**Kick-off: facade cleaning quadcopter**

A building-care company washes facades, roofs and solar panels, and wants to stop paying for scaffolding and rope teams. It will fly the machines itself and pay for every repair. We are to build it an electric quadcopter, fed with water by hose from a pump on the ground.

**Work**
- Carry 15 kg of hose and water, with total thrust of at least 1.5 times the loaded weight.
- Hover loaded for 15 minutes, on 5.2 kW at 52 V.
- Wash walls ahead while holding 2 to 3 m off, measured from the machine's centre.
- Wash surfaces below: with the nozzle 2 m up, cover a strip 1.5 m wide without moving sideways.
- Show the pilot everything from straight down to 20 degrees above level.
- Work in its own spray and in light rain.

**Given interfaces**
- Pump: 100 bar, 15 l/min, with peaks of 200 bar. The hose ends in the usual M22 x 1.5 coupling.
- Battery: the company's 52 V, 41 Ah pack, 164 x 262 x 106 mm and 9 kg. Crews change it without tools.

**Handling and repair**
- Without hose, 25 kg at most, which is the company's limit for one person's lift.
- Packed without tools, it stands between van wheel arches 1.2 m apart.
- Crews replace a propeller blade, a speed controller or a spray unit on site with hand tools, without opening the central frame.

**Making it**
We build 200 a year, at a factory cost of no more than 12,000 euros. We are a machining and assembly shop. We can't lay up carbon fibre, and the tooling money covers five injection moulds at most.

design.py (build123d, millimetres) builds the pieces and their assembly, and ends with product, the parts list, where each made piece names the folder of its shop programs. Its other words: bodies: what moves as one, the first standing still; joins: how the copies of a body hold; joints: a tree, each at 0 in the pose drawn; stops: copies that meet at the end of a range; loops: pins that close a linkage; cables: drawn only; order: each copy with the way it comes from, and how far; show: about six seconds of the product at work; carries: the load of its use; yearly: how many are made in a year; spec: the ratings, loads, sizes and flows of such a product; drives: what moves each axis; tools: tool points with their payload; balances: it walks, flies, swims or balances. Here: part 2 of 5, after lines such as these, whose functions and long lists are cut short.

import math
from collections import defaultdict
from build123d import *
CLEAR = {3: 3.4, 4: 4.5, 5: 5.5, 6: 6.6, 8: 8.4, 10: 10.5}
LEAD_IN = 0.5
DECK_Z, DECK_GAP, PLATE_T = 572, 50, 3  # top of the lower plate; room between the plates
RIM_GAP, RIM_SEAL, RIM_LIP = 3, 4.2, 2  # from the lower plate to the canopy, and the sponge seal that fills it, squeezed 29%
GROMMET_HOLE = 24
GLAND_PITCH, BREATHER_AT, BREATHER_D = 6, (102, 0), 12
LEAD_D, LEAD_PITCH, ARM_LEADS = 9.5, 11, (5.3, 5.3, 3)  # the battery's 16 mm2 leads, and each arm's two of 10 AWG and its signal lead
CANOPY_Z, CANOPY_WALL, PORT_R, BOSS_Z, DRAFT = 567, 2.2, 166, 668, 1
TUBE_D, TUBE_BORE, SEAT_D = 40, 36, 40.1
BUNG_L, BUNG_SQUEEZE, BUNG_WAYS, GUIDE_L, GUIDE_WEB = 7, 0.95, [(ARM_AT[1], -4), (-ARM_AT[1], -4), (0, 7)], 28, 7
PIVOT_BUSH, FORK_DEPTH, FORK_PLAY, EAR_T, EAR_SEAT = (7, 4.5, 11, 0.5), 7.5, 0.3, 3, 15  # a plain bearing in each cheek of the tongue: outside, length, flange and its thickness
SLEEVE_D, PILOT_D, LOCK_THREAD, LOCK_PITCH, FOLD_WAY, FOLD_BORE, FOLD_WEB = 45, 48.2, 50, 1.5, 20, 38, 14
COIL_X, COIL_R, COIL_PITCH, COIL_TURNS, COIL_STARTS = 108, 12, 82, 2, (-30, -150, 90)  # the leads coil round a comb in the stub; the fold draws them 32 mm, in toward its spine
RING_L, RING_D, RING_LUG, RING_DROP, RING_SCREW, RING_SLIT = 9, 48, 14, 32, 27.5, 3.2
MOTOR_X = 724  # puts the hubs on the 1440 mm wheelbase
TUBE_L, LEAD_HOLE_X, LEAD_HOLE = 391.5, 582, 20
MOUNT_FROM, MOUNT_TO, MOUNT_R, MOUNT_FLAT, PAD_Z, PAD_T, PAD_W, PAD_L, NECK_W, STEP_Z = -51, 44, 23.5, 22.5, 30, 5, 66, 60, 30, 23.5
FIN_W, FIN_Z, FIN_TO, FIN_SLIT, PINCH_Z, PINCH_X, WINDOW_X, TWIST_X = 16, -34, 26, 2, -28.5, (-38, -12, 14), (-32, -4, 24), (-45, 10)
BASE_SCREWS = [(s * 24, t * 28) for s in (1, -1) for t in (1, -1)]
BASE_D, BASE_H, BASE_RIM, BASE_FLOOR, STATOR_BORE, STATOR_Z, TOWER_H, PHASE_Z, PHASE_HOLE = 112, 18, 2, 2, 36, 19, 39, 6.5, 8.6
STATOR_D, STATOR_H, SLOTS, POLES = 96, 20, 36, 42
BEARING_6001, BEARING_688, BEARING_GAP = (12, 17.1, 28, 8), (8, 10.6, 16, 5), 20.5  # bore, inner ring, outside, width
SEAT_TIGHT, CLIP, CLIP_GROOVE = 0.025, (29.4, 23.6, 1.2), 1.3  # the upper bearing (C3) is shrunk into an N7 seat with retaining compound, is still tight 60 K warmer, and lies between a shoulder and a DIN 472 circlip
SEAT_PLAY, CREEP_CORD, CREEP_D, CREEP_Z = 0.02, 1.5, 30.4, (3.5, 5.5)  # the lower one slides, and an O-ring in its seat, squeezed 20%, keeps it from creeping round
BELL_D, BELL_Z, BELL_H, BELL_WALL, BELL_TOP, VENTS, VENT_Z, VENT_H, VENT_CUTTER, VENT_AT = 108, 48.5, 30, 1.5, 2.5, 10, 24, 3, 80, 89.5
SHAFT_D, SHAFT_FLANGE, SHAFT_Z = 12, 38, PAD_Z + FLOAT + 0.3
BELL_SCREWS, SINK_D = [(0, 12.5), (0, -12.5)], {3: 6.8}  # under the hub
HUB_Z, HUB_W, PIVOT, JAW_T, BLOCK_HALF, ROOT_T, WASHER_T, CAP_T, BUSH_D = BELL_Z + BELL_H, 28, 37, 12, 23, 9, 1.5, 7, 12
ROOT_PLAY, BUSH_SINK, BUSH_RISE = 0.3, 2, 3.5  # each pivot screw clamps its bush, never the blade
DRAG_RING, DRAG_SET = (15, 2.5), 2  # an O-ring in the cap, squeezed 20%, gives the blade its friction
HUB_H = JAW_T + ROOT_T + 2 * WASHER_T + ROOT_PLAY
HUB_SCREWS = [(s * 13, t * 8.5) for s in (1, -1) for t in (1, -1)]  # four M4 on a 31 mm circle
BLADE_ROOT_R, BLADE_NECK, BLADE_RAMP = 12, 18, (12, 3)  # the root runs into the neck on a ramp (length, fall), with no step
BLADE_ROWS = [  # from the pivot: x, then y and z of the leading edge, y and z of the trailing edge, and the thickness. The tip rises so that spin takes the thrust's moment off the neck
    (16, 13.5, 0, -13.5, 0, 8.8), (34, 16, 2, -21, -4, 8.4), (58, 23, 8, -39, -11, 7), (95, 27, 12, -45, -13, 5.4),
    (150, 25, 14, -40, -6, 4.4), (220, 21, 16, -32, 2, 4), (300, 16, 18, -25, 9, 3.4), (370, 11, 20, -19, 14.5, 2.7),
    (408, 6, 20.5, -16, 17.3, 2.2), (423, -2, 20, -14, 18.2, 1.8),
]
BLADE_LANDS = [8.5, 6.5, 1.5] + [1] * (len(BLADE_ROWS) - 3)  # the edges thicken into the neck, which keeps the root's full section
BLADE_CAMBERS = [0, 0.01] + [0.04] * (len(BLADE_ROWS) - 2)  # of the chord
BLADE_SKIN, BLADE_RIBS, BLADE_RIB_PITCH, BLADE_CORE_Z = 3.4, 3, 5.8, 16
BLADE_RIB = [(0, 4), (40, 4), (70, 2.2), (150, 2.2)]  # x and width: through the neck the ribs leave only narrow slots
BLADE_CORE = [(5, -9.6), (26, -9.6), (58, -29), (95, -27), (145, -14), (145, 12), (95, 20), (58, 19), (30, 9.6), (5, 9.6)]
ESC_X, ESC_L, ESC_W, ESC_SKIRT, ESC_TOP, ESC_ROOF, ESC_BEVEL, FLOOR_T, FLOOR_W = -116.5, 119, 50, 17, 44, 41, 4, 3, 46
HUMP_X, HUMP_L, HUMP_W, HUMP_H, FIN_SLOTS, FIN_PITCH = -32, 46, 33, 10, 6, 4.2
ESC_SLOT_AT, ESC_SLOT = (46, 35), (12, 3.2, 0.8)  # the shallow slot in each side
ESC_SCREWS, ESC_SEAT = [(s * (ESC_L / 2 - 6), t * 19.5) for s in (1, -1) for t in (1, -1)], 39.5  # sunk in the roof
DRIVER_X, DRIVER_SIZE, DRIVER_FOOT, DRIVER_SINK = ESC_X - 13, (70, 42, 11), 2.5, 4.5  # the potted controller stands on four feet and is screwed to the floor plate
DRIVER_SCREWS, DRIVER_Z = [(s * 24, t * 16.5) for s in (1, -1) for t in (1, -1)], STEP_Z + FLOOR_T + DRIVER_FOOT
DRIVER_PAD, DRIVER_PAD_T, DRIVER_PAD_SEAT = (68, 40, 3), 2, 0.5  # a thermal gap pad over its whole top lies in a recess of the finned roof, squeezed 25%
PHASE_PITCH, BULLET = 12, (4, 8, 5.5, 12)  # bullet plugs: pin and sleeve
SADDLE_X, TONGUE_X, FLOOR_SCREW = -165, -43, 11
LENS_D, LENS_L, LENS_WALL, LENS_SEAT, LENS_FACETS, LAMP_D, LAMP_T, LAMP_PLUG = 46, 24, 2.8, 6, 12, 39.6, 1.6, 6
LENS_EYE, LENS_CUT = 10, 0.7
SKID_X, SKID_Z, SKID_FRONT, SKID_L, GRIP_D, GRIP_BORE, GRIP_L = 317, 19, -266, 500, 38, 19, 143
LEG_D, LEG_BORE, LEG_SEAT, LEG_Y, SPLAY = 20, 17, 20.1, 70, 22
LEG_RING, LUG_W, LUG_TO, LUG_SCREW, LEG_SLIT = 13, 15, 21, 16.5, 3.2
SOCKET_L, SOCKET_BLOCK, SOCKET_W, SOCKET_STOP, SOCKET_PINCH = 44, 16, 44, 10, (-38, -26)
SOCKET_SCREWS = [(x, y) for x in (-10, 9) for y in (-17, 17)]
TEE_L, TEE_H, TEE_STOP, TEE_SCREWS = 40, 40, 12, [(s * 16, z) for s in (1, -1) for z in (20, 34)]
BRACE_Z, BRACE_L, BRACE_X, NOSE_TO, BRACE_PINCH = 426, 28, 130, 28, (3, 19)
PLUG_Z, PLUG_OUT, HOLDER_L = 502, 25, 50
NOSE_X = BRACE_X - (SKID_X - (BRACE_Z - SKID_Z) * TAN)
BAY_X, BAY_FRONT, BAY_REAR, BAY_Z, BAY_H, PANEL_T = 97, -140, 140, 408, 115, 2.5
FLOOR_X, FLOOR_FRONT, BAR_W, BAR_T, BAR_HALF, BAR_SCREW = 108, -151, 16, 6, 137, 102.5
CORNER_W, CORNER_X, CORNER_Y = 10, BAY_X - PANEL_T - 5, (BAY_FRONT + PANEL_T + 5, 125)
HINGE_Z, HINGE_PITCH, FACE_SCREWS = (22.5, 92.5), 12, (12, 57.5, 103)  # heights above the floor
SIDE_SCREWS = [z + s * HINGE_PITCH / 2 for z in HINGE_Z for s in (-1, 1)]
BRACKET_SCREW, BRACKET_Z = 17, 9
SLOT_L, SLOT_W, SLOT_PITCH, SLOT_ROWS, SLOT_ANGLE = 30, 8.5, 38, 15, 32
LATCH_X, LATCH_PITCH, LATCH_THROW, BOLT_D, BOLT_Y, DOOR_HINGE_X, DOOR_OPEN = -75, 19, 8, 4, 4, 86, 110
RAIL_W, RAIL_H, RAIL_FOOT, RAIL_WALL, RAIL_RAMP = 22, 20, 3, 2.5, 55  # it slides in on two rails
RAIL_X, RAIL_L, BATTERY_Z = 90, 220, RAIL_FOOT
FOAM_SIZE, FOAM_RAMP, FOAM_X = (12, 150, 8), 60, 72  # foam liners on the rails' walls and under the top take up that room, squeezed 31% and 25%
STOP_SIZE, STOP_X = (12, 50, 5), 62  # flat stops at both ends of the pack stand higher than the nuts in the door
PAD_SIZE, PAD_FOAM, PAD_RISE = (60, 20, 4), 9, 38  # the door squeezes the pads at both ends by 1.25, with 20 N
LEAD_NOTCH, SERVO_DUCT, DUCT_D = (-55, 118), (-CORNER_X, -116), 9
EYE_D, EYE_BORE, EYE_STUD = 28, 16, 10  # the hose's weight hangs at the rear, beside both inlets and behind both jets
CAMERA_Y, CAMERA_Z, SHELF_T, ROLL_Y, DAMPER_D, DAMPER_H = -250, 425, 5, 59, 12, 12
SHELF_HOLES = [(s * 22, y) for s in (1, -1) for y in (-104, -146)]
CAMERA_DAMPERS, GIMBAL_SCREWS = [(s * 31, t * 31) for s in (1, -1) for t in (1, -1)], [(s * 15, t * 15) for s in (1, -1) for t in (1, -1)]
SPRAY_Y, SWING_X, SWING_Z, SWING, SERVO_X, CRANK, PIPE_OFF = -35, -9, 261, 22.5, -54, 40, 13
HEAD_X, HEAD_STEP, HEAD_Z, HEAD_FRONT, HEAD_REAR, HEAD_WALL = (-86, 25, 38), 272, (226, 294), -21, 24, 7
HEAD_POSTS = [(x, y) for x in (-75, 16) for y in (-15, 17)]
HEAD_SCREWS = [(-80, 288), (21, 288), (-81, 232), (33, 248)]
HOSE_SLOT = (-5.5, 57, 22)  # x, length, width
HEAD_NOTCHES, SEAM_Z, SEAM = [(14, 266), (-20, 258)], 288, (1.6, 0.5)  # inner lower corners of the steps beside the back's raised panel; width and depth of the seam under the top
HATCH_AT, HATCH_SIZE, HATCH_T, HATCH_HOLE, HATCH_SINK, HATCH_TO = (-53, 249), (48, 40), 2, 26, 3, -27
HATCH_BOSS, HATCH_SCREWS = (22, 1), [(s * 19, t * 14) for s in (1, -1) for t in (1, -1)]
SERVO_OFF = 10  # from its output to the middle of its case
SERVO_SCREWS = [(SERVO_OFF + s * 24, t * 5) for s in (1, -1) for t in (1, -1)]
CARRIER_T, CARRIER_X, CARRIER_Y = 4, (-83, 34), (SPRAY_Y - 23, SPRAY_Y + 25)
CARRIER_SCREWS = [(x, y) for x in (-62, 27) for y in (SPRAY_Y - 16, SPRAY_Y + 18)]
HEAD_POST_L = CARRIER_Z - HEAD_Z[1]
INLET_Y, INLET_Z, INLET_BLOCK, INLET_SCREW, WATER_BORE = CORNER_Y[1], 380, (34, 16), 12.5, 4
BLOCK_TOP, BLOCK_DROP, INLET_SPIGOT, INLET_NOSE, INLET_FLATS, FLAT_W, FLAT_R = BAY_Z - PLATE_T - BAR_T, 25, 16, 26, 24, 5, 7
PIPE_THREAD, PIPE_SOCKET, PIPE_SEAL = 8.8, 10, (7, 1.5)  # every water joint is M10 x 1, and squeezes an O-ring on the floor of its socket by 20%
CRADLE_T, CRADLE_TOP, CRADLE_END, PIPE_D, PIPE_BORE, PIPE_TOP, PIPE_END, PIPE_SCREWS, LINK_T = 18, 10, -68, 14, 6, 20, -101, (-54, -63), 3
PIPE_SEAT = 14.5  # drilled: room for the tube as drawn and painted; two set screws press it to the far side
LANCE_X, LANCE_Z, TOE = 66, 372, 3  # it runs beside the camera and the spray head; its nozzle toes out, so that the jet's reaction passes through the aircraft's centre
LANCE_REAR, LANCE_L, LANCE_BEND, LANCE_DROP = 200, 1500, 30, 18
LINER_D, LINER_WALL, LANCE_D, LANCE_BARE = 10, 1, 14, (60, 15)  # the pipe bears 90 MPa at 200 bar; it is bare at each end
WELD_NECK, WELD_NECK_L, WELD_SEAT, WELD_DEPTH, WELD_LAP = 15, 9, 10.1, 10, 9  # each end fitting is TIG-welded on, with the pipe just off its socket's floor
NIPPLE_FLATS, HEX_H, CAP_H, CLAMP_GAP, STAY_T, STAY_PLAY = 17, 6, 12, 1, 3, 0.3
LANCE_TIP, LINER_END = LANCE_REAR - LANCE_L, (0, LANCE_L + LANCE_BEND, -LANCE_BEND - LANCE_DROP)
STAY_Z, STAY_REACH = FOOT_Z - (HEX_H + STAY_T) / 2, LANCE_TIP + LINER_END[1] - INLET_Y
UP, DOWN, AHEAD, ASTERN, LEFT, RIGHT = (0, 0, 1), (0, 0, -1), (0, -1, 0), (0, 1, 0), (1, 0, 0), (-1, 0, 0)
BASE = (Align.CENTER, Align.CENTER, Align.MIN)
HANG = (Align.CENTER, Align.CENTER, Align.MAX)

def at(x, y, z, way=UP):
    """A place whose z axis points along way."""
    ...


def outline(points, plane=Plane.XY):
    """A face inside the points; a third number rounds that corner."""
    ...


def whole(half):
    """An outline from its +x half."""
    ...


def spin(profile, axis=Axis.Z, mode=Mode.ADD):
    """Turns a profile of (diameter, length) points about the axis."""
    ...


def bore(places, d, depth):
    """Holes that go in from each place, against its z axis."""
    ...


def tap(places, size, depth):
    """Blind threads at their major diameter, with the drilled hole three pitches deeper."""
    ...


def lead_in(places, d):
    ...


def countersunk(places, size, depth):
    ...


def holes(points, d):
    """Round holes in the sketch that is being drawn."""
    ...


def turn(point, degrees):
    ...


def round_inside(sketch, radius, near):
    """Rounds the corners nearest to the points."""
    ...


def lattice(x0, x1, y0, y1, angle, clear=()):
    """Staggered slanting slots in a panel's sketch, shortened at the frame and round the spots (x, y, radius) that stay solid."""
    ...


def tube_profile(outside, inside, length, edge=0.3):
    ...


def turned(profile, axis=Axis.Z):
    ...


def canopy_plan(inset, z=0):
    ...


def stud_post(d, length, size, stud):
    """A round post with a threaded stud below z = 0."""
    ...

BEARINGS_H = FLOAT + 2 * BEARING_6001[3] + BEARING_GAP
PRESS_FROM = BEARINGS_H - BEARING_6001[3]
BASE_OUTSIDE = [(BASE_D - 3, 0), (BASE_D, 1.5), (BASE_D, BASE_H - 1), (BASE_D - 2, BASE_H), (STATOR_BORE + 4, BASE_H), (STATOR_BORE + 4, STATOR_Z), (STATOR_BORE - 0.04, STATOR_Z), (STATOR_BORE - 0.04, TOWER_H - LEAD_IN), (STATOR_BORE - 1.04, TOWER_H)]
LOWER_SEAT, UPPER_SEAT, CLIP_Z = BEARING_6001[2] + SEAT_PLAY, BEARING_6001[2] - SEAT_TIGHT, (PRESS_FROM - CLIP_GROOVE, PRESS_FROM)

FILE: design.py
BASE_INSIDE = [(LOWER_SEAT + 1, 0), (LOWER_SEAT, LEAD_IN), (LOWER_SEAT, CREEP_Z[0]), (CREEP_D, CREEP_Z[0]), (CREEP_D, CREEP_Z[1]), (LOWER_SEAT, CREEP_Z[1]),
               (LOWER_SEAT, CLIP_Z[0]), (CLIP[0], CLIP_Z[0]), (CLIP[0], PRESS_FROM), (UPPER_SEAT, PRESS_FROM), (UPPER_SEAT, BEARINGS_H), (24, BEARINGS_H), (24, TOWER_H)]


def make_motor_base():
    with BuildPart() as part:
        spin(BASE_OUTSIDE + BASE_INSIDE[::-1])
        with BuildSketch(Plane.XY.offset(BASE_FLOOR)):
            Circle(BASE_D / 2 - BASE_RIM)
            Circle(STATOR_BORE / 2 + 2, mode=Mode.SUBTRACT)
        extrude(amount=BASE_H, mode=Mode.SUBTRACT)
        with Locations(*BASE_SCREWS):
            Cylinder(4.5, 9, align=BASE)
        bore([at(x, y, 9) for x, y in BASE_SCREWS], 4, 9)
        bore([at(*turn((42, 0), a), BASE_FLOOR) for a in (-20, 0, 20, 70, 90, 110, 160, 200, 250, 270, 290)], 11, BASE_FLOOR)  # cooling air comes in here
        bore([at(-BASE_D / 2, 0, PHASE_Z, RIGHT)], PHASE_HOLE, 4)
    return part.part


BELL_OUTSIDE = [(BELL_D, 0), (BELL_D, BELL_H - 1.2), (BELL_D - 2.4, BELL_H)]
BELL_INSIDE = [(BELL_D - 2 * BELL_WALL + 0.6, 0), (BELL_D - 2 * BELL_WALL, 0.3), (BELL_D - 2 * BELL_WALL, STATOR_H + 0.5), (BELL_D - 2 * BELL_WALL - 1, STATOR_H + 0.5),
               (BELL_D - 2 * BELL_WALL - 1, BELL_H - BELL_TOP), (SHAFT_D, BELL_H - BELL_TOP), (SHAFT_D, BELL_H)]


def make_bell():
    with BuildPart() as part:
        spin(BELL_OUTSIDE + BELL_INSIDE[::-1])
        with BuildSketch(Plane.XY.offset(VENT_Z)):
            with PolarLocations(VENT_AT, VENTS):
                Circle(VENT_CUTTER / 2)
        extrude(amount=VENT_H, mode=Mode.SUBTRACT)
        bore([at(x, y, BELL_H) for x, y in HUB_SCREWS], CLEAR[4], BELL_TOP)
        countersunk([at(x, y, BELL_H) for x, y in BELL_SCREWS], 3, BELL_TOP)
    return part.part


SHOULDER, FLANGE_TOP = PAD_Z + BEARINGS_H - SHAFT_Z, HUB_Z - BELL_TOP - SHAFT_Z
SHAFT = [(0, 0), (SHAFT_D - 1, 0), (SHAFT_D - 0.02, LEAD_IN), (SHAFT_D - 0.02, SHOULDER), (16, SHOULDER), (16, FLANGE_TOP - 5), (SHAFT_FLANGE, FLANGE_TOP - 5), (SHAFT_FLANGE, FLANGE_TOP),
         (SHAFT_D - 0.03, FLANGE_TOP), (SHAFT_D - 0.03, FLANGE_TOP + 7.5), (SHAFT_D - 1.03, FLANGE_TOP + 8), (0, FLANGE_TOP + 8)]


def make_shaft():
    with BuildPart() as part:
        spin(SHAFT)
        tap([at(0, 0, 0, DOWN)], 5, 11)
        bore([at(x, y, FLANGE_TOP) for x, y in HUB_SCREWS], 4, 5)
        bore([at(x, y, FLANGE_TOP) for x, y in BELL_SCREWS], 3, 5)
    return part.part


INNER_SPACER = [(12.2, 0), (16, 0), (16, 9), (27, 9), (27.6, 9.3), (27.6, 11.2), (27, 11.5), (16, 11.5), (16, BEARING_GAP), (12.2, BEARING_GAP)]  # its collar centres it for the shaft
END_WASHER = [(CLEAR[5], 0), (16.5, 0), (16.5, 2.2), (15.9, 2.5), (CLEAR[5], 2.5)]
BUSH = tube_profile(BUSH_D - 0.04, CLEAR[8], BUSH_SINK + HUB_H - JAW_T + BUSH_RISE)


def make_inner_spacer():
    return turned(INNER_SPACER)


def make_end_washer():
    return turned(END_WASHER)


def make_blade_bush():
    return turned(BUSH)


def make_blade_washer():
    return ring(2 * BLADE_ROOT_R, BUSH_D + 0.2, WASHER_T)


def make_hub():
    pivots = [at(s * PIVOT, 0, JAW_T) for s in (1, -1)]
    with BuildPart() as part:
        with BuildSketch():
            SlotCenterToCenter(2 * PIVOT, HUB_W)
        extrude(amount=JAW_T)
        Box(2 * BLOCK_HALF, HUB_W, HUB_H, align=BASE)
        bore([at(0, 0, HUB_H)], SHAFT_D, HUB_H)
        bore([at(x, y, HUB_H) for x, y in HUB_SCREWS], 7.6, HUB_H - JAW_T)
        bore([at(x, y, JAW_T) for x, y in HUB_SCREWS], CLEAR[4], JAW_T)
        bore(pivots, BUSH_D, BUSH_SINK)
        bore(pivots, 8, JAW_T)
        lead_in([at(0, 0, 0, DOWN)], SHAFT_D)
    return part.part


def make_hub_cap():
    with BuildPart() as part:
        with BuildSketch():
            SlotCenterToCenter(2 * PIVOT, HUB_W)
            holes([(0, 0)], SHAFT_D)
            holes([(PIVOT, 0), (-PIVOT, 0)], CLEAR[8])
        extrude(amount=CAP_T)
        pivots = [at(s * PIVOT, 0, 0, DOWN) for s in (1, -1)]
        bore(pivots, BUSH_D, BUSH_RISE)
        bore(pivots, DRAG_RING[0] + 2 * DRAG_RING[1] + 0.4, DRAG_SET - ROOT_PLAY)
    return part.part


def blade_section(row, land, camber, hand):
    """A cambered aerofoil with a small land at each edge, where the mould parts."""
    x, y0, z0, y1, z1, thick = row
    shape = [(0, 0), (0.08, 0.6), (0.3, 1), (0.6, 0.75), (1, 0)]
    face = lambda side: [Vector(x, hand * (y0 + (y1 - y0) * t), z0 + (z1 - z0) * t + 4 * t * (1 - t) * camber * (y0 - y1) + side * (land + h * (thick - land)) / 2) for t, h in shape]
    upper, lower = face(1), face(-1)
    curve = lambda points: Edge.make_spline(points, parameters=[math.sqrt(t) for t, _ in shape])
    return Wire([curve(upper), Edge.make_line(upper[-1], lower[-1]), curve(lower), Edge.make_line(lower[0], upper[0])])


def blade(hand):
    half = PIVOT - BLOCK_HALF  # the root's shoulders meet the hub's block at a right angle each way
    end, fall = BLADE_NECK + BLADE_RAMP[0], BLADE_RAMP[1]
    rib = outline([(x, -w / 2) for x, w in BLADE_RIB] + [(x, w / 2) for x, w in reversed(BLADE_RIB)])
    with BuildPart() as part:
        with BuildSketch() as root:
            Circle(BLADE_ROOT_R)
            add(outline([(0, BLADE_ROOT_R), (0, -BLADE_ROOT_R), (8, -half), (BLADE_NECK, -half), (end, fall - half), (end, half - fall), (BLADE_NECK, half), (8, half)]))
        extrude(amount=ROOT_T / 2, both=True, taper=1)
        with BuildSketch(Plane.XZ):  # the ramp, above and below
            add(outline([(BLADE_NECK, ROOT_T / 2), (end, ROOT_T / 2 - fall), (end, ROOT_T / 2)]))
            mirror(about=Plane.XZ)
        extrude(amount=half, both=True, mode=Mode.SUBTRACT)
        add(Solid.make_loft([blade_section(*row, hand) for row in zip(BLADE_ROWS, BLADE_LANDS, BLADE_CAMBERS)]))
        with BuildSketch(Plane.XY.offset(-BLADE_CORE_Z)) as cores:  # the deep neck is cored from below, between ribs
            add(outline(BLADE_CORE))
            Circle(BUSH_D / 2 + 3, mode=Mode.SUBTRACT)
            with GridLocations(0, BLADE_RIB_PITCH, 1, BLADE_RIBS):
                add(rib, mode=Mode.SUBTRACT)
            fillet(cores.vertices(), 0.8)
        add(extrude(amount=2 * BLADE_CORE_Z, taper=0.6, mode=Mode.PRIVATE) & Pos(0, 0, -BLADE_SKIN) * part.part, mode=Mode.SUBTRACT)
        bore([at(0, 0, ROOT_T / 2)], BUSH_D + 0.2, ROOT_T)
    return part.part


def make_blade_ccw():
    return blade(1)


def make_blade_cw():
    return mirror(blade(1), Plane.XZ)


FIN_YS = [(k - (FIN_SLOTS - 1) / 2) * FIN_PITCH for k in range(FIN_SLOTS)]


def phase_notch(width):
    """It is open to the floor plate, so that the housing lifts off the phase leads."""
    with BuildSketch(mode=Mode.PRIVATE) as sketch:
        with Locations((0, PAD_Z + PHASE_Z)):
            Circle(width / 2)
            Rectangle(width, PAD_Z + PHASE_Z - STEP_Z - FLOOR_T, align=(Align.CENTER, Align.MAX))
    return sketch.sketch


def make_controller_housing():
    floor = STEP_Z + FLOOR_T
    with BuildPart() as part:
        with BuildSketch(Plane.XY.offset(ESC_SKIRT)):
            RectangleRounded(ESC_L, ESC_W, 1.5)
        extrude(amount=ESC_TOP - ESC_SKIRT)
        for s in (1, -1):
            extrude(outline([(s * ESC_W / 2, ESC_TOP - ESC_BEVEL), (s * (ESC_W / 2 - ESC_BEVEL), ESC_TOP), (s * ESC_W / 2, ESC_TOP)], Plane.YZ), ESC_L, both=True, mode=Mode.SUBTRACT)
        with Locations((HUMP_X, 0, ESC_TOP)):
            Box(HUMP_L, HUMP_W, HUMP_H, align=BASE)
        chamfer(part.faces().sort_by(Axis.Z)[-1].edges(), ESC_BEVEL + 1)
        with Locations(*[(HUMP_X, y, ESC_TOP + HUMP_H) for y in FIN_YS]):
            Box(HUMP_L, 2.5, 4, align=HANG, mode=Mode.SUBTRACT)
        with Locations((0, 0, floor)):  # the floor plate lies in this rebate
            Box(ESC_L, FLOOR_W + 0.4, 10, align=HANG, mode=Mode.SUBTRACT)
        x, y = ESC_L / 2 - 2.5, ESC_W / 2 - 3
        extrude(outline(whole([(x - 8, -y, 3.1), (x - 8, 7 - y, 3.1), (x, 7 - y, 3.1), (x, y - 7, 3.1), (x - 8, y - 7, 3.1), (x - 8, y, 3.1)]), Plane.XY.offset(floor)), ESC_ROOF - floor, mode=Mode.SUBTRACT)
        with BuildSketch(Plane.XY.offset(ESC_ROOF)):
            with Locations((DRIVER_X - ESC_X, 0)):
                RectangleRounded(*(v + 0.2 for v in DRIVER_PAD))
        extrude(amount=DRIVER_PAD_SEAT, mode=Mode.SUBTRACT)
        bore([at(x, y, ESC_TOP) for x, y in ESC_SCREWS], 5.8, ESC_TOP - ESC_SEAT)
        bore([at(x, y, ESC_SEAT) for x, y in ESC_SCREWS], CLEAR[3], ESC_SEAT - floor)
        with BuildSketch(Plane.XZ.offset(ESC_W / 2), Plane.XZ.offset(-ESC_W / 2)):
            with Locations(ESC_SLOT_AT):
                SlotOverall(*ESC_SLOT[:2])
        extrude(amount=ESC_SLOT[2], both=True, mode=Mode.SUBTRACT)
        extrude(Plane.YZ.offset(ESC_L / 2) * phase_notch(PHASE_HOLE), 4, dir=RIGHT, mode=Mode.SUBTRACT)
    return part.part


FLOOR_HOLES = [(x - ESC_X, s * FLOOR_SCREW) for x in (TONGUE_X, SADDLE_X + RING_L / 2) for s in (1, -1)]


def make_controller_floor():
    with BuildPart() as part:
        with BuildSketch():
            add(outline([(-ESC_L / 2, -FLOOR_W / 2, 2), (ESC_L / 2, -FLOOR_W / 2, 2), (ESC_L / 2, -16, 2), (TONGUE_X - ESC_X + 6, -16, 3), (TONGUE_X - ESC_X + 6, 16, 3), (ESC_L / 2, 16, 2), (ESC_L / 2, FLOOR_W / 2, 2), (-ESC_L / 2, FLOOR_W / 2, 2)]))
            holes(FLOOR_HOLES, CLEAR[3])
            holes(ESC_SCREWS + [(DRIVER_X - ESC_X + x, y) for x, y in DRIVER_SCREWS], 3)
            holes([(LEAD_HOLE_X - MOTOR_X - ESC_X, 0)], LEAD_HOLE)
        extrude(amount=FLOOR_T)
    return part.part


def make_saddle():
    with BuildPart() as part:
        with BuildSketch():
            Circle(FLOOR_W / 2)
            add(outline(whole([(FLOOR_W / 2, 0), (FLOOR_W / 2, STEP_Z, 1)])))
            Circle(SEAT_D / 2, mode=Mode.SUBTRACT)
        extrude(amount=RING_L)
        lead_in([at(0, 0, RING_L), at(0, 0, 0, DOWN)], SEAT_D)
        bore([at(s * FLOOR_SCREW, STEP_Z, RING_L / 2, ASTERN) for s in (1, -1)], 3, 9)
    return part.part


LAMP_STEP = LENS_SEAT + LAMP_T
LENS_INSIDE = [(TUBE_D + 0.4, 0), (TUBE_D + 0.1, LAMP_STEP), (LAMP_D - 1.2, LAMP_STEP), (LAMP_D - 1.5, LENS_L - 8), (LAMP_D - 5, LENS_L - 4), (26, LENS_L - LENS_WALL), (0, LENS_L - LENS_WALL)]


def make_lens():
    with BuildPart() as part:
        for across, z in ((LENS_D, 0), (LENS_D - 1, LENS_L - 8), (LENS_D - 6, LENS_L - 2), (28, LENS_L)):
            with BuildSketch(Plane.XY.offset(z)):
                RegularPolygon(across / 2, LENS_FACETS, rotation=180 / LENS_FACETS)
        loft(ruled=True)
        add(turned(LENS_INSIDE + [(0, 0)]), mode=Mode.SUBTRACT)  # it is glued over the tube's end
        with Locations((0, 0, LAMP_STEP + 1)), PolarLocations(LENS_D / 2 - 0.6, LENS_FACETS):  # flutes that scatter the light
            Cone(1.2, 3.2, LENS_L - LAMP_STEP, align=BASE, mode=Mode.SUBTRACT)
        ray = extrude(outline([(0, LENS_L - LENS_CUT), (3 * LENS_CUT, LENS_L + LENS_CUT), (-3 * LENS_CUT, LENS_L + LENS_CUT)], Plane.YZ), LENS_D / 2, dir=LEFT, mode=Mode.PRIVATE)
        with PolarLocations(LENS_EYE / 2 + 1, LENS_FACETS):  # and a star of them round a shallow eye in its face
            add(ray, mode=Mode.SUBTRACT)
        spin([(0, LENS_L - LENS_CUT), (LENS_EYE, LENS_L), (0, LENS_L)], mode=Mode.SUBTRACT)
    return part.part


def make_lamp_board():
    with BuildPart() as part:
        Cylinder(LAMP_D / 2, LAMP_T, align=BASE)
    return part.part


# ---------------------------------------------------------------- landing gear: z runs up the strut, x outward
def lugged_ring(lugs, reach=LUG_TO, radius=4.2):
    """A ring round the strut, with a lug on each side named."""
    root = math.sqrt(LEG_RING ** 2 - (LUG_W / 2) ** 2)
    with BuildSketch(mode=Mode.PRIVATE) as sketch:
        Circle(LEG_RING)
        for side, out in zip(lugs, reach if isinstance(reach, tuple) else (reach, reach)):
            add(outline([(0, -LUG_W / 2), (side * out, -LUG_W / 2, 1), (side * out, LUG_W / 2, 1), (0, LUG_W / 2)]))
        round_inside(sketch, radius, [(side * root, s * LUG_W / 2) for side in lugs for s in (1, -1)])
    return sketch.sketch


def pinch_holes(heights):
    bore([at(LUG_SCREW, LUG_W / 2, z, ASTERN) for z in heights], CLEAR[3], LUG_W / 2)
    bore([at(LUG_SCREW, -LUG_W / 2, z, AHEAD) for z in heights], 3, LUG_W / 2)


LEVEL = Rot(0, SPLAY, 0)  # the level plane, as a piece on a strut sees it

def make_leg_socket():
    with BuildPart() as part:
        with Locations((0, 0, -SOCKET_BLOCK)):
            Box(2 * LUG_TO, SOCKET_W, 30, align=BASE)
        split(bisect_by=Plane(LEVEL), keep=Keep.BOTTOM)
        extrude(Plane.XY.offset(-SOCKET_L) * lugged_ring([1]), SOCKET_L - SOCKET_BLOCK, dir=UP)
        bore([at(0, 0, -SOCKET_L, DOWN)], LEG_SEAT, SOCKET_L - SOCKET_STOP)
        lead_in([at(0, 0, -SOCKET_L, DOWN)], LEG_SEAT)
        with BuildSketch(Plane.YZ):
            with Locations((0, -SOCKET_L)):
                SlotOverall(2 * (SOCKET_L - SOCKET_BLOCK - 3), LEG_SLIT, rotation=90)
        extrude(amount=LUG_TO, mode=Mode.SUBTRACT)
        pinch_holes(SOCKET_PINCH)
        tap([LEVEL * at(x, y, 0) for x, y in SOCKET_SCREWS], 4, 8.5)
    return part.part


def strut_clamp_section():
    with BuildSketch(mode=Mode.PRIVATE) as sketch:
        add(lugged_ring([1, -1], (LUG_TO, NOSE_TO), 2))
        Circle(LEG_SEAT / 2, mode=Mode.SUBTRACT)
    return sketch.sketch


def make_strut_clamp():
    with BuildPart() as part:
        extrude(Plane.XY.offset(BRACE_L) * strut_clamp_section(), 2 * BRACE_L, dir=DOWN)
        Box(LUG_TO, FIN_SLIT, 2 * BRACE_L, align=(Align.MIN, Align.CENTER, Align.CENTER), mode=Mode.SUBTRACT)
        split(bisect_by=Plane(LEVEL), keep=Keep.TOP)
        pinch_holes(BRACE_PINCH)
        tap([LEVEL * at(NOSE_X, 0, 0, DOWN)], 4, 9.5)
    return part.part


def make_tee():
    with BuildPart() as part:
        with BuildSketch(Plane.XZ):
            Circle(LEG_RING)
            Rectangle(2 * LEG_RING, LEG_RING + 1, align=(Align.CENTER, Align.MIN))
        extrude(amount=TEE_L / 2, both=True)
        extrude(Location((0, 0, LEG_RING + 1), (0, 0, 90)) * lugged_ring([1, -1], TEE_L / 2, 3.1), TEE_H - LEG_RING - 1, dir=UP)
        bore([at(0, TEE_L / 2, 0, ASTERN)], LEG_SEAT, TEE_L)
        bore([at(0, 0, TEE_H)], LEG_SEAT, TEE_H - TEE_STOP)
        bore([at(0, 0, TEE_H)], 18, TEE_H)
        lead_in([at(0, 0, TEE_H), at(0, TEE_L / 2, 0, ASTERN), at(0, -TEE_L / 2, 0, AHEAD)], LEG_SEAT)
        Box(LEG_SLIT, TEE_L, TEE_H, align=BASE, mode=Mode.SUBTRACT)  # four screws pinch the strut; the skid is bonded
        bore([at(LUG_W / 2, y, z, LEFT) for y, z in TEE_SCREWS], CLEAR[3], LUG_W)
    return part.part


def make_skid_sleeve():
    return ring(GRIP_D, GRIP_BORE, GRIP_L)  # it stretches onto the skid


def make_plug_holder():
    with BuildPart() as part:
        with Locations((0, 0, -HOLDER_L / 2), (0, 0, HOLDER_L / 2 - 6)):
            Cylinder(LEG_RING, 6, align=BASE)
        with Locations((13.5, 0, 0)):
            Box(6, 12, HOLDER_L)
        with Locations((PLUG_OUT, 0, 0)):
            Box(18.4, 14, 35.4)
            Box(14.4, 14, 31.4, mode=Mode.SUBTRACT)
        bore([at(0, 0, HOLDER_L / 2)], LEG_D + 0.2, HOLDER_L)
    return part.part


# ---------------------------------------------------------------- battery bay: each panel is drawn as it stands, from the floor's top
CORNERS = [(s * CORNER_X, y) for s in (1, -1) for y in CORNER_Y]
BAR_HOLES = [(s * BAR_SCREW, t * LEG_Y) for s in (1, -1) for t in (1, -1)]
CARRIER_HEADS = [(x, SPRAY_Y + y) for x, y in HEAD_POSTS]
BLOCK_SCREWS = [(s * INLET_SCREW, 0) for s in (1, -1)]
LANCE_SCREWS = [(LANCE_X + x, y) for x, y in BLOCK_SCREWS]
LATCH_HOLES = [(LATCH_X + s * LATCH_PITCH / 2, z - 4) for z in HINGE_Z for s in (1, -1)]
BOLT_Z = [z + 3 for z in HINGE_Z]


def make_bay_floor():
    with BuildPart() as part:
        with BuildSketch():
            add(outline(whole([(FLOOR_X, FLOOR_FRONT, 4), (FLOOR_X, BAY_REAR, 1)])))
            holes(CORNERS + BAR_HOLES, CLEAR[4])
            holes(CARRIER_SCREWS, CLEAR[4])
            holes([SERVO_DUCT], DUCT_D)
            holes(CARRIER_HEADS + [(x, INLET_Y) for x, _ in BLOCK_SCREWS] + [(x, y) for x, _ in LANCE_SCREWS for y in CORNER_Y], 8.5)  # room for the spray units' screws
            for y, length in ((55, 110), (-89, 48)):  # drains
                with Locations((0, y)), GridLocations(68, 0, 2, 1):
                    RectangleRounded(56, length, 8, mode=Mode.SUBTRACT)
        extrude(amount=PLATE_T)
    return part.part


def make_bay_top():
    with BuildPart() as part:
        with BuildSketch():
            x, y = LEAD_NOTCH  # the battery's leads slide out with it through this notch
            notch = [(x + 8, BAY_REAR, 2), (x + 8, y - 14, 7), (x - 8, y - 14, 7), (x - 8, BAY_REAR, 2)]
            add(outline([(BAY_X, BAY_FRONT, 2), (BAY_X, BAY_REAR, 1), *notch, (-BAY_X, BAY_REAR, 1), (-BAY_X, BAY_FRONT, 2)]))
            holes(CORNERS, CLEAR[4])
            holes([SERVO_DUCT], DUCT_D)
            lattice(-82, 82, BAY_FRONT + 14, BAY_REAR - 14, -SLOT_ANGLE - 20, [(*SERVO_DUCT, 8), (*LEAD_NOTCH, 20)])
        extrude(amount=PANEL_T)
    return part.part


def bay_side(latched):
    screws = [(y, z) for y in CORNER_Y for z in SIDE_SCREWS] + [(t * LEG_Y + s * BRACKET_SCREW, BRACKET_Z) for s in (1, -1) for t in (1, -1)]
    keepers = [p for z in BOLT_Z for p in ((BAY_REAR, z - 8, 1.5), (BAY_REAR + 14, z - 8, 4), (BAY_REAR + 14, z + 8, 4), (BAY_REAR, z + 8, 1.5))] if latched else []
    with BuildPart() as part:
        with BuildSketch():
            add(outline([(BAY_FRONT + PANEL_T, 0), (BAY_REAR, 0), *keepers, (BAY_REAR, BAY_H), (BAY_FRONT + PANEL_T, BAY_H)]))
            holes(screws, CLEAR[3])
            lattice(CORNER_Y[0] + 8, CORNER_Y[1] - 8, 20, BAY_H - 7, -SLOT_ANGLE)
            if latched:
                holes([(BAY_REAR + PANEL_T + BOLT_Y - 0.4, z) for z in BOLT_Z], BOLT_D + 1)  # the door's pad holds each bolt against the back of its hole
        extrude(amount=PANEL_T)
    return part.part


def make_hinge_panel():
    return bay_side(False)


def make_latch_panel():
    return bay_side(True)


def make_front_panel():
    with BuildPart() as part:
        with BuildSketch():
            Rectangle(2 * BAY_X, BAY_H, align=(Align.CENTER, Align.MIN))
            holes([(s * CORNER_X, z) for s in (1, -1) for z in FACE_SCREWS], CLEAR[3])
            lattice(-80, 80, 7, BAY_H - 7, -SLOT_ANGLE)
        extrude(amount=PANEL_T)
    return part.part


def make_door():
    screws = [(DOOR_HINGE_X, z) for z in SIDE_SCREWS] + LATCH_HOLES
    with BuildPart() as part:
        with BuildSketch():
            add(outline([(PANEL_T + 0.5 - BAY_X, -PLATE_T, 2), (BAY_X, -PLATE_T, 2), (BAY_X, BAY_H + PANEL_T, 2), (PANEL_T + 0.5 - BAY_X, BAY_H + PANEL_T, 2)]))
            holes(screws, CLEAR[3])
            lattice(-84, 80, 5, BAY_H - 5, -SLOT_ANGLE, [(x, z + 3, 11) for x, z in LATCH_HOLES])
        extrude(amount=PANEL_T)
    return part.part


def make_corner_post():
    with BuildPart() as part:
        Box(CORNER_W, CORNER_W, BAY_H, align=BASE)
        tap([at(0, 0, BAY_H), at(0, 0, 0, DOWN)], 4, 6.5)
        bore([at(CORNER_W / 2, 0, z, LEFT) for z in SIDE_SCREWS], 3, CORNER_W)
        bore([at(0, CORNER_W / 2, z, ASTERN) for z in FACE_SCREWS], 3, CORNER_W)
    return part.part


def make_cross_bar():
    with BuildPart() as part:
        with BuildSketch():
            Rectangle(2 * BAR_HALF, BAR_W)
            holes([(s * x, 0) for s in (1, -1) for x in (BAR_SCREW, BRACE_X)], CLEAR[4])
        extrude(amount=BAR_T)
    return part.part


def make_hose_bar():
    with BuildPart() as part:
        with BuildSketch():
            Rectangle(2 * BAY_X, BAR_W)
            holes([(CORNER_X, 0), (-CORNER_X, 0)] + BLOCK_SCREWS + LANCE_SCREWS, CLEAR[4])
        extrude(amount=BAR_T)
    return part.part


def make_bay_bracket():
    reach, top = BRACE_X - BAY_X, BRACE_Z - BAY_Z
    with BuildPart() as part:
        extrude(outline([(0, -24), (8, -24, 2), (reach + 7, -6, 3), (reach + 7, 6, 3), (8, 24, 2), (0, 24)], Plane.XY.offset(-PLATE_T)), top + PLATE_T)
        extrude(outline([(-1, 0), (11, 0), (11, top - 6), (reach - 6, top - 6), (reach - 6, -PLATE_T - 1), (-1, -PLATE_T - 1)], Plane.XZ), 30, both=True, mode=Mode.SUBTRACT)
        bore([at(reach, 0, top)], CLEAR[4], top + PLATE_T)
        bore([at(BAR_SCREW - BAY_X, 0, top)], 4, top)
        tap([at(0, s * BRACKET_SCREW, BRACKET_Z, RIGHT) for s in (1, -1)], 3, 6.5)
    return part.part


RAIL = [(0, 0), (RAIL_W, 0), (RAIL_W, RAIL_FOOT), (RAIL_WALL, RAIL_FOOT), (RAIL_WALL, RAIL_H), (0, RAIL_H)]


def make_battery_rail():
    """An angle along z. Its ends are cut back on the slant, which leads the pack onto the foot and between the walls."""
    slope = math.tan(math.radians(RAIL_RAMP))
    with BuildPart() as part:
        extrude(outline(RAIL), RAIL_L / 2, both=True)
        for s in (1, -1):
            split(bisect_by=Plane((0, 0, s * RAIL_L / 2), z_dir=(slope, slope, s)), keep=Keep.BOTTOM)
    return part.part


def make_battery_stop():
    with BuildPart() as part:
        Box(*STOP_SIZE, align=BASE)
    return part.part


def make_battery_pad():
    with BuildPart() as part:  # open-cell polyurethane, 15 kPa at a third of its thickness
        with BuildSketch():
            RectangleRounded(*PAD_SIZE)
        extrude(amount=PAD_FOAM)
    return part.part


def make_battery_liner():
    """A strip of the pads' foam with a slick film face; its ramped ends lead the pack in."""
    width, length, thick = FOAM_SIZE
    ramp = thick * math.tan(math.radians(FOAM_RAMP))
    with BuildPart() as part:
        extrude(outline(whole([(length / 2, 0), (length / 2 - ramp, thick)]), Plane.YZ), width / 2, both=True)
    return part.part


# ---------------------------------------------------------------- camera mount
def make_camera_shelf():
    with BuildPart() as part:
        with BuildSketch():
            add(outline(whole([(40, CAMERA_Y - 40, 8), (40, -170, 10), (30, -150, 10), (30, -96, 6)])))
            holes(SHELF_HOLES + [(x, CAMERA_Y + y) for x, y in CAMERA_DAMPERS], CLEAR[3])
            with Locations((0, CAMERA_Y)):
                RectangleRounded(44, 50, 6, mode=Mode.SUBTRACT)
            with Locations((0, -190)):
                RectangleRounded(48, 34, 6, mode=Mode.SUBTRACT)
            with Locations((0, -96)):
                SlotOverall(90, 26, rotation=90, mode=Mode.SUBTRACT)
        extrude(amount=SHELF_T)
    return part.part


def make_gimbal_plate():
    with BuildPart() as part:
        with BuildSketch():
            RectangleRounded(78, 78, 8)
            holes(CAMERA_DAMPERS + GIMBAL_SCREWS, CLEAR[3])
            holes([(0, 0)], 16)
        extrude(amount=PLATE_T)
    return part.part


# ---------------------------------------------------------------- spray head
def make_carrier_plate():
    with BuildPart() as part:
        with BuildSketch():
            add(outline([(x, y, 4) for x, y in zip((*CARRIER_X, *CARRIER_X[::-1]), (CARRIER_Y[0],) * 2 + (CARRIER_Y[1],) * 2)]))
            holes(CARRIER_HEADS, CLEAR[4])
            holes(CARRIER_SCREWS, 4)
            with Locations((-23, SPRAY_Y + 1)):
                RectangleRounded(60, 28, 6, mode=Mode.SUBTRACT)
        extrude(amount=CARRIER_T)
    return part.part


HEAD_POST = stud_post(9, HEAD_POST_L, 4, 6)


def make_head_post():
    with BuildPart() as part:
        spin(HEAD_POST)
        tap([at(0, 0, HEAD_POST_L)], 4, 10)
    return part.part


def head_outline(y):
    (x0, x1, x2), (z0, z1) = HEAD_X, HEAD_Z
    return outline([(x0, z0, 1), (x2, z0, 1), (x2, HEAD_STEP, 1), (x1, HEAD_STEP, 6.2), (x1, z1, 1), (x0, z1, 1)], Plane.XZ.offset(-y))


def bearing_seat(y, way):
    bore([at(SWING_X, y, SWING_Z, way)], BEARING_688[2] - 0.01, BEARING_688[3])
    bore([at(SWING_X, y, SWING_Z, way)], 13, BEARING_688[3] + 0.7)
    lead_in([at(SWING_X, y, SWING_Z, way)], BEARING_688[2] - 0.01)


HATCH = at(HATCH_AT[0], HEAD_REAR - HATCH_SINK, HATCH_AT[1], ASTERN)


def make_spray_housing():
    (x0, x1, x2), (z0, z1), back = HEAD_X, HEAD_Z, HEAD_REAR - HEAD_WALL
    with BuildPart() as part:
        extrude(head_outline(HEAD_FRONT), HEAD_REAR - HEAD_FRONT, dir=ASTERN)
        room = [(x0 + 10, z0 - 8), (x2 - 4, z0 - 8), (x2 - 4, z0 + 12, 6.2), (x2 - 10, z0 + 19), (x2 - 10, HEAD_STEP - 8, 6.2), (x1 - 4, HEAD_STEP - 3), (x1 - 4, z1 - 11, 6.2), (x0 + 10, z1 - 11, 6.2)]
        extrude(outline(room, Plane.XZ.offset(-HEAD_FRONT)), back - HEAD_FRONT, dir=ASTERN, mode=Mode.SUBTRACT)
        with BuildSketch(Plane.XY.offset(z1)):  # the hose swings in this slot
            with Locations((HOSE_SLOT[0], 0)):
                SlotOverall(*HOSE_SLOT[1:])
        extrude(amount=-14, mode=Mode.SUBTRACT)
        with Locations((HATCH_TO, HEAD_REAR, z0)):  # the inspection cover lies in this step
            Box(HATCH_TO - x0, HATCH_SINK, z1 - z0, align=(Align.MAX, Align.MAX, Align.MIN), mode=Mode.SUBTRACT)
        for (x, z), edge in zip(HEAD_NOTCHES, (x2, x0)):
            extrude(outline([(x, z, 3.1), (edge, z), (edge, z1), (x, z1)], Plane.XZ.offset(-HEAD_REAR)), HATCH_SINK, dir=AHEAD, mode=Mode.SUBTRACT)
        with Locations((0, HEAD_REAR, SEAM_Z)):
            Box(-2 * x0, 2 * (HATCH_SINK + SEAM[1]), SEAM[0], mode=Mode.SUBTRACT)
        bore([HATCH], HATCH_HOLE, HEAD_WALL - HATCH_SINK)
        bore([HATCH * Pos(p) for p in HATCH_SCREWS], 3, HEAD_WALL - HATCH_SINK)
        bearing_seat(back, AHEAD)
        tap([at(x, y, z1) for x, y in HEAD_POSTS], 4, 7)
        tap([at(x, HEAD_FRONT, z, AHEAD) for x, z in HEAD_SCREWS], 3, 6)
    return part.part


def make_spray_cover():
    with BuildPart() as part:
        extrude(head_outline(HEAD_FRONT), HEAD_WALL, dir=AHEAD)
        with BuildSketch(Plane.XZ.offset(-HEAD_FRONT)):
            with Locations((SERVO_X + SERVO_OFF, SWING_Z)):
                RectangleRounded(41, 21, 3.1)
        extrude(amount=HEAD_WALL, mode=Mode.SUBTRACT)
        bearing_seat(HEAD_FRONT, ASTERN)
        bore([at(x, HEAD_FRONT, z, ASTERN) for x, z in HEAD_SCREWS], CLEAR[3], HEAD_WALL)
        bore([at(SERVO_X + x, HEAD_FRONT, SWING_Z + z, ASTERN) for x, z in SERVO_SCREWS], 3, HEAD_WALL)
    return part.part


def make_inspection_cover():
    with BuildPart() as part:
        with BuildSketch():
            RectangleRounded(*HATCH_SIZE, 2)
            holes(HATCH_SCREWS, CLEAR[3])
        extrude(amount=HATCH_T)
        Cylinder(HATCH_BOSS[0] / 2, HATCH_T + HATCH_BOSS[1], align=BASE)
    return part.part


def make_cradle():
    """Drawn about its pivot, with the pipe upright."""
    with BuildPart() as part:
        side = [(-8, CRADLE_TOP, 4), (-8, -CRANK - 6, 4), (PIPE_OFF - 9, -CRANK - 12, 6.2), (PIPE_OFF - 9, CRADLE_END, 1), (PIPE_OFF + 12, CRADLE_END, 1), (PIPE_OFF + 12, CRADLE_TOP, 4)]
        extrude(outline(side, Plane.XZ), CRADLE_T / 2, both=True)
        with Locations(at(0, HEAD_FRONT + 0.1, 0, ASTERN)):  # bosses that bear on the bearings' inner rings
            Cylinder(5.3, HEAD_REAR - HEAD_WALL - HEAD_FRONT - 0.2, align=BASE)
        bore([at(0, HEAD_REAR, 0, ASTERN)], BEARING_688[0] - 0.02, HEAD_REAR - HEAD_FRONT)
        bore([at(PIPE_OFF + (PIPE_SEAT - PIPE_D) / 2, 0, CRADLE_TOP)], PIPE_SEAT, CRADLE_TOP - CRADLE_END)
        bore([at(PIPE_OFF + 12, 0, z, LEFT) for z in PIPE_SCREWS], 4, 12)
        bore([at(PIPE_OFF, CRADLE_T / 2, z, ASTERN) for z in PIPE_SCREWS], CLEAR[3], CRADLE_T / 2)  # drains
        tap([at(0, CRADLE_T / 2, -CRANK, ASTERN)], 3, 7)
    return part.part


def make_link():
    with BuildPart() as part:
        with BuildSketch():
            SlotCenterToCenter(SWING_X - SERVO_X, 10)
            holes([(s * (SWING_X - SERVO_X) / 2, 0) for s in (1, -1)], 4.03)
        extrude(amount=LINK_T)
    return part.part


# It is pressed into the cradle, and its ends slide into the bearings
PIN_FROM, PIN_TO, JOURNAL, CENTRE_HOLE = HEAD_FRONT - BEARING_688[3], HEAD_REAR - HEAD_WALL + BEARING_688[3], BEARING_688[0] - 0.03, 2.5
SWING_PIN = [(0, PIN_FROM), (JOURNAL - 0.6, PIN_FROM), (JOURNAL, PIN_FROM + 0.3), (JOURNAL, -CRADLE_T / 2 - 1), (JOURNAL + 0.05, -CRADLE_T / 2),
             (JOURNAL + 0.05, CRADLE_T / 2), (JOURNAL, CRADLE_T / 2 + 1), (JOURNAL, PIN_TO - 0.3), (JOURNAL - 0.6, PIN_TO), (CENTRE_HOLE, PIN_TO), (0, PIN_TO - CENTRE_HOLE / 2 / math.tan(math.radians(30)))]


def make_swing_pin():
    return turned(SWING_PIN)


# An M10 x 1 socket for the hose above, and an M10 x 1 end for the quick coupling below
PIPE = [(PIPE_BORE, PIPE_END - PIPE_THREAD), (9, PIPE_END - PIPE_THREAD), (10, PIPE_END - PIPE_THREAD + 0.5), (10, PIPE_END - 1.6), (8.6, PIPE_END - 1.6), (8.6, PIPE_END), (PIPE_D - 1, PIPE_END),
        (PIPE_D, PIPE_END + LEAD_IN), (PIPE_D, PIPE_TOP), (10, PIPE_TOP), (10, PIPE_TOP - PIPE_SOCKET), (PIPE_BORE, PIPE_TOP - PIPE_SOCKET)]
# Both inlets end in a hexagon and the M22 x 1.5 pressure-washer coupling with its 14 mm bore
COUPLING_OUTSIDE = [(INLET_FLATS, 0), (26.5, 0.7), (26.5, HEX_H - 0.7), (INLET_FLATS, HEX_H), (19.6, HEX_H), (19.6, 9), (22, 9), (22, 20), (20, 21)]
COUPLING_INSIDE = [(PIPE_BORE, 9), (14, 9), (14, 20.5), (15, 21)]
# The spray head's has an M10 x 1 socket ahead, the lance's a welding socket
INLET_OUTSIDE = [(INLET_SPIGOT - 1, -INLET_NOSE), (INLET_SPIGOT - 0.04, LEAD_IN - INLET_NOSE), (INLET_SPIGOT - 0.04, 0)] + COUPLING_OUTSIDE
INLET_INSIDE = [(10, -INLET_NOSE), (10, PIPE_SOCKET - INLET_NOSE), (PIPE_BORE, PIPE_SOCKET - INLET_NOSE)] + COUPLING_INSIDE
LANCE_INLET = [(WELD_NECK, -WELD_NECK_L), (WELD_NECK, 0), *COUPLING_OUTSIDE, *COUPLING_INSIDE[::-1], (PIPE_BORE, WELD_DEPTH - WELD_NECK_L), (WELD_SEAT, WELD_DEPTH - WELD_NECK_L), (WELD_SEAT, -WELD_NECK_L)]
# The quick coupling is tightened against the nipple's shoulder at z = 0, which leaves the seal its room
NIPPLE_L = HEX_H + WELD_NECK_L
NIPPLE = [(WATER_BORE, -PIPE_THREAD), (9, -PIPE_THREAD), (10, 0.5 - PIPE_THREAD), (10, -1.6), (8.6, -1.6), (8.6, 0), (NIPPLE_FLATS, 0), (19, 0.6), (19, HEX_H), (WELD_NECK, HEX_H), (WELD_NECK, NIPPLE_L), (WATER_BORE, NIPPLE_L)]
NIPPLE_SOCKET = Pos(0, 0, NIPPLE_L) * Rot(0, TOE, 0)


def make_spray_pipe():
    return turned(PIPE)


def hexagon(flats):
    """Mills six flats on the collar that stands on z = 0."""
    with BuildSketch(mode=Mode.PRIVATE) as waste:
        Circle(flats)
        RegularPolygon(flats / 2, 6, major_radius=False, mode=Mode.SUBTRACT)
    extrude(waste.sketch, HEX_H, mode=Mode.SUBTRACT)


def make_inlet():
    with BuildPart() as part:
        spin(INLET_OUTSIDE + INLET_INSIDE[::-1])
        hexagon(INLET_FLATS)
        with Locations(at(0, FLAT_R, -INLET_BLOCK[1] / 2, ASTERN)):  # for the set screw
            Box(INLET_SPIGOT, FLAT_W, 2, align=BASE, mode=Mode.SUBTRACT)
    return part.part


def make_inlet_block():
    """About the inlet's axis. It holds the spray head's inlet, and under it the eye that the ground hose hangs from."""
    (width, thick), top = INLET_BLOCK, BLOCK_TOP - INLET_Z
    with BuildPart() as part:
        with BuildSketch(Plane.XZ):
            add(outline(whole([(10, -BLOCK_DROP, 1), (width / 2, -6, 10), (width / 2, top)])))
            holes([(0, 0)], INLET_SPIGOT)
        extrude(amount=thick / 2, both=True)
        lead_in([at(0, thick / 2, 0, ASTERN)], INLET_SPIGOT)
        tap([at(x, y, top) for x, y in BLOCK_SCREWS], 4, 7.5)
        tap([at(0, 0, -BLOCK_DROP, DOWN)], 6, EYE_STUD + 1.5)
        bore([at(width / 2, 0, 0, LEFT)], 4, width / 2)
    return part.part


def lance_jaw(reach):
    """Half of a clamp, about the lance's axis; it reaches up or down from the gap between the halves."""
    width, thick = INLET_BLOCK
    with BuildSketch(Plane.XZ, mode=Mode.PRIVATE) as side:
        add(outline(whole([(width / 2, reach, 1), (width / 2, math.copysign(CLAMP_GAP / 2, reach))])))
        holes([(0, 0)], LANCE_D)
        if abs(reach) > 24:  # a window for lightness
            with Locations((0, math.copysign(abs(reach) + LANCE_D / 2, reach) / 2)):
                RectangleRounded(14, abs(reach) - LANCE_D / 2 - 8, 4.5, mode=Mode.SUBTRACT)
    extrude(side.sketch, thick / 2, both=True)


def make_lance_block():
    top = BLOCK_TOP - LANCE_Z
    with BuildPart() as part:
        lance_jaw(top)
        tap([at(x, y, top) for x, y in BLOCK_SCREWS], 4, 7.5)
        tap([at(x, y, CLAMP_GAP / 2, DOWN) for x, y in BLOCK_SCREWS], 4, 9)
    return part.part


def lower_jaw(depth):
    with BuildPart() as part:
        lance_jaw(-depth)
        bore([at(x, y, -depth, DOWN) for x, y in BLOCK_SCREWS], CLEAR[4], depth)
    return part.part


def make_lance_cap():
    return lower_jaw(CAP_H)


def make_stay_block():
    """The rear clamp's cap, which reaches down to the inlet stay."""
    return lower_jaw(-STAY_Z - STAY_T)


def make_inlet_stay():
    """A spanner that stays on: it holds the inlet's hexagon against the torque of the hose's nut and the hose's side pull."""
    width, thick = INLET_BLOCK
    with BuildPart() as part:
        with BuildSketch():
            add(outline(whole([(width / 2, -thick / 2, 2), (width / 2, STAY_REACH)])))
            with Locations((0, STAY_REACH)):
                Circle(INLET_FLATS / 2 + 8)
                RegularPolygon((INLET_FLATS + STAY_PLAY) / 2, 6, major_radius=False, mode=Mode.SUBTRACT)
            with Locations((0, STAY_REACH / 2)):
                SlotOverall(STAY_REACH - 50, 14, rotation=90, mode=Mode.SUBTRACT)
            holes(BLOCK_SCREWS, CLEAR[4])
        extrude(amount=STAY_T)
    return part.part


def make_lance_pipe():
    """From its tip along y, then bent down to the inlet."""
    with BuildPart() as part:
        with BuildLine(Plane.YZ):
            FilletPolyline((0, 0), (LINER_END[1], 0), LINER_END[1:], radius=LANCE_BEND)
        with BuildSketch(Plane.XZ):
            Circle(LINER_D / 2)
            Circle(LINER_D / 2 - LINER_WALL, mode=Mode.SUBTRACT)
        sweep()
    return part.part


def make_lance_inlet():
    with BuildPart() as part:
        spin(LANCE_INLET)
        hexagon(INLET_FLATS)
    return part.part


def make_lance_nipple():
    with BuildPart() as part:
        spin(NIPPLE)
        hexagon(NIPPLE_FLATS)
        bore([NIPPLE_SOCKET * Pos(0, 0, 1)], WELD_SEAT, WELD_DEPTH + 1)
    return part.part


# ---------------------------------------------------------------- bought parts
CAP_HEAD, BUTTON_HEAD, KEY = {3: 5.5, 4: 7, 5: 8.5, 8: 13}, {3: 5.7, 4: 7.6}, {3: 2.5, 4: 3, 5: 4, 8: 6}
NUTS = {("ISO10511", 3): (5.5, 2.4, 4), ("ISO10511", 4): (7, 3.2, 5), ("ISO4035", 6): (10, 3, 3), ("ISO4035", 8): (13, 4, 4), ("ISO4035", 10): (16, 5, 5)}


def hex_socket(top, flats, depth):
    with BuildSketch(Plane.XY.offset(top), mode=Mode.PRIVATE) as socket:
        RegularPolygon(flats / 2, 6, major_radius=False)
    extrude(socket.sketch, -depth, mode=Mode.SUBTRACT)


def make_screw(kind, d, length):
    tip = [(0, -length), (0.77 * d, -length), (d, 0.12 * d - length), (d, 0)]
    with BuildPart() as part:
        if kind == "ISO4762":
            spin(tip + [(CAP_HEAD[d], 0), (CAP_HEAD[d], 0.9 * d), (0.9 * CAP_HEAD[d], d), (0, d)])
            hex_socket(d, KEY[d], 0.55 * d)
        elif kind == "ISO7380":
            spin(tip + [(BUTTON_HEAD[d], 0), (BUTTON_HEAD[d], 0.08 * d), (0.9 * BUTTON_HEAD[d], 0.23 * d), (0.8 * d, 0.55 * d), (0, 0.55 * d)])
            hex_socket(0.55 * d, KEY[d] - 0.5, 0.33 * d)
        elif kind == "ISO10642":
            spin(tip[:3] + [(d, -0.62 * d), (2.24 * d, 0), (0, 0)])
            hex_socket(0, KEY[d] - 0.5, 0.4 * d)
        else:
            spin(tip + [(0, 0)])
            hex_socket(0, d / 2, d / 2)
    return part.part


def make_nut(kind, d):
    flats, high, whole_height = NUTS[kind, d]
    with BuildPart() as part:
        with BuildSketch():
            RegularPolygon(flats / 2, 6, major_radius=False)
        extrude(amount=high)
        Cylinder(0.45 * flats, whole_height, align=BASE)
        bore([at(0, 0, whole_height)], d, whole_height)
    return part.part


def ring(outside, inside, high):
    return turned([(inside, 0), (outside, 0), (outside, high), (inside, high)])


def make_bearing_ring(size, outer):
    inside, between, outside, width = size
    return ring(outside, between + 0.1, width) if outer else ring(between, inside, width)


def make_pin(d, length):
    return turned(tube_profile(d, 0, length, 0.1 * d))


def make_o_ring(inside, cord):
    with BuildPart() as part:
        Torus((inside + cord) / 2, cord / 2)
    return part.part


def make_grommet(inside=19, seat=GROMMET_HOLE):
    return turned([(inside, -2), (26.4, -2), (26.4, 0), (seat, 0), (seat, PLATE_T), (26.4, PLATE_T), (26.4, PLATE_T + 2), (inside, PLATE_T + 2)])


def make_lead_grip():
    with BuildPart() as part:  # the plate's hole squeezes it onto the leads
        add(make_grommet(0, GROMMET_HOLE + 0.8))
        bore([at(0, s * LEAD_PITCH / 2, PLATE_T + 2) for s in (1, -1)], LEAD_D, PLATE_T + 4)
    return part.part


def make_lead_gland():
    with BuildPart() as part:  # a blind grommet, pierced for its two leads
        add(make_grommet(0))
        for x, d in ((0, 4), (GLAND_PITCH, 3)):
            bore([at(x, 0, PLATE_T + 2)], d, PLATE_T + 4)
    return part.part


def make_breather():
    """Its membrane lets air reach the barometer and keeps water out."""
    return turned([(6, -3), (17, -3), (17, 0), (BREATHER_D, 0), (BREATHER_D, PLATE_T), (14, PLATE_T), (11, PLATE_T + 3), (6, PLATE_T + 3), (6, 0), (0, 0), (0, -1), (6, -1)])


def make_rim_seal():
    """It is stuck round the lower plate's edge and under it; the canopy's skirt slides over it."""
    edge = CANOPY_WALL + RIM_GAP
    with BuildPart() as part:
        extrude(canopy_plan(edge - RIM_SEAL, -RIM_LIP), PLATE_T + RIM_LIP, dir=UP)
        extrude(canopy_plan(edge), PLATE_T, dir=UP, mode=Mode.SUBTRACT)
        extrude(canopy_plan(edge + 3), RIM_LIP, dir=DOWN, mode=Mode.SUBTRACT)
    return part.part


def make_arm_bung():
    """Slit from the rim to each hole, it closes round the leads and shuts the stub's mouth."""
    with BuildPart() as part:
        spin([(0, 0), (TUBE_BORE + 2 * BUNG_SQUEEZE, 0), (TUBE_BORE + 2 * BUNG_SQUEEZE, BUNG_L - BUNG_SQUEEZE - LEAD_IN), (TUBE_BORE - 2 * LEAD_IN, BUNG_L), (0, BUNG_L)], Axis.X)
        with BuildSketch(Plane.YZ):
            for way, d, angle in zip(BUNG_WAYS, ARM_LEADS, COIL_STARTS):
                with Locations(Location((*way, 0), angle)):
                    Circle(d / 2)
                    Rectangle(TUBE_BORE / 2, 0.1, align=(Align.MIN, Align.CENTER))
        extrude(amount=BUNG_L, mode=Mode.SUBTRACT)
    return part.part


def make_terminal(side, high, size):
    with BuildPart() as part:
        Box(side, side, high, align=BASE)
        bore([at(0, 0, high)], size, high)
    return part.part

def make_lug(width, reach, barrel, thick, size):
    """Its eye lies on z = 0, and its barrel points along x."""
    with BuildPart() as part:
        with BuildSketch():
            Circle(width / 2)
            Rectangle(reach, barrel - 1, align=(Align.MIN, Align.CENTER))
            holes([(0, 0)], CLEAR[size])
        extrude(amount=thick)
        with Locations(at(reach, 0, barrel / 2, LEFT)):
            Cylinder(barrel / 2, reach - width / 2 - 3, align=HANG)
    return part.part


def make_phase_plug():
    pin, reach, sleeve, length = BULLET
    return turned([(0, -reach), (pin - 1, -reach), (pin, 0.5 - reach), (pin, 0), (sleeve, 0), (sleeve, length), (0, length)])


def make_fold_bush():
    """It lines the way through each half of the fold."""
    length = FOLD_WEB - FORK_DEPTH
    return turned([(17, -length), (FOLD_WAY - 0.04, -length), (FOLD_WAY - 0.04, 0), (24, 0), (24, 1), (17, 1)])
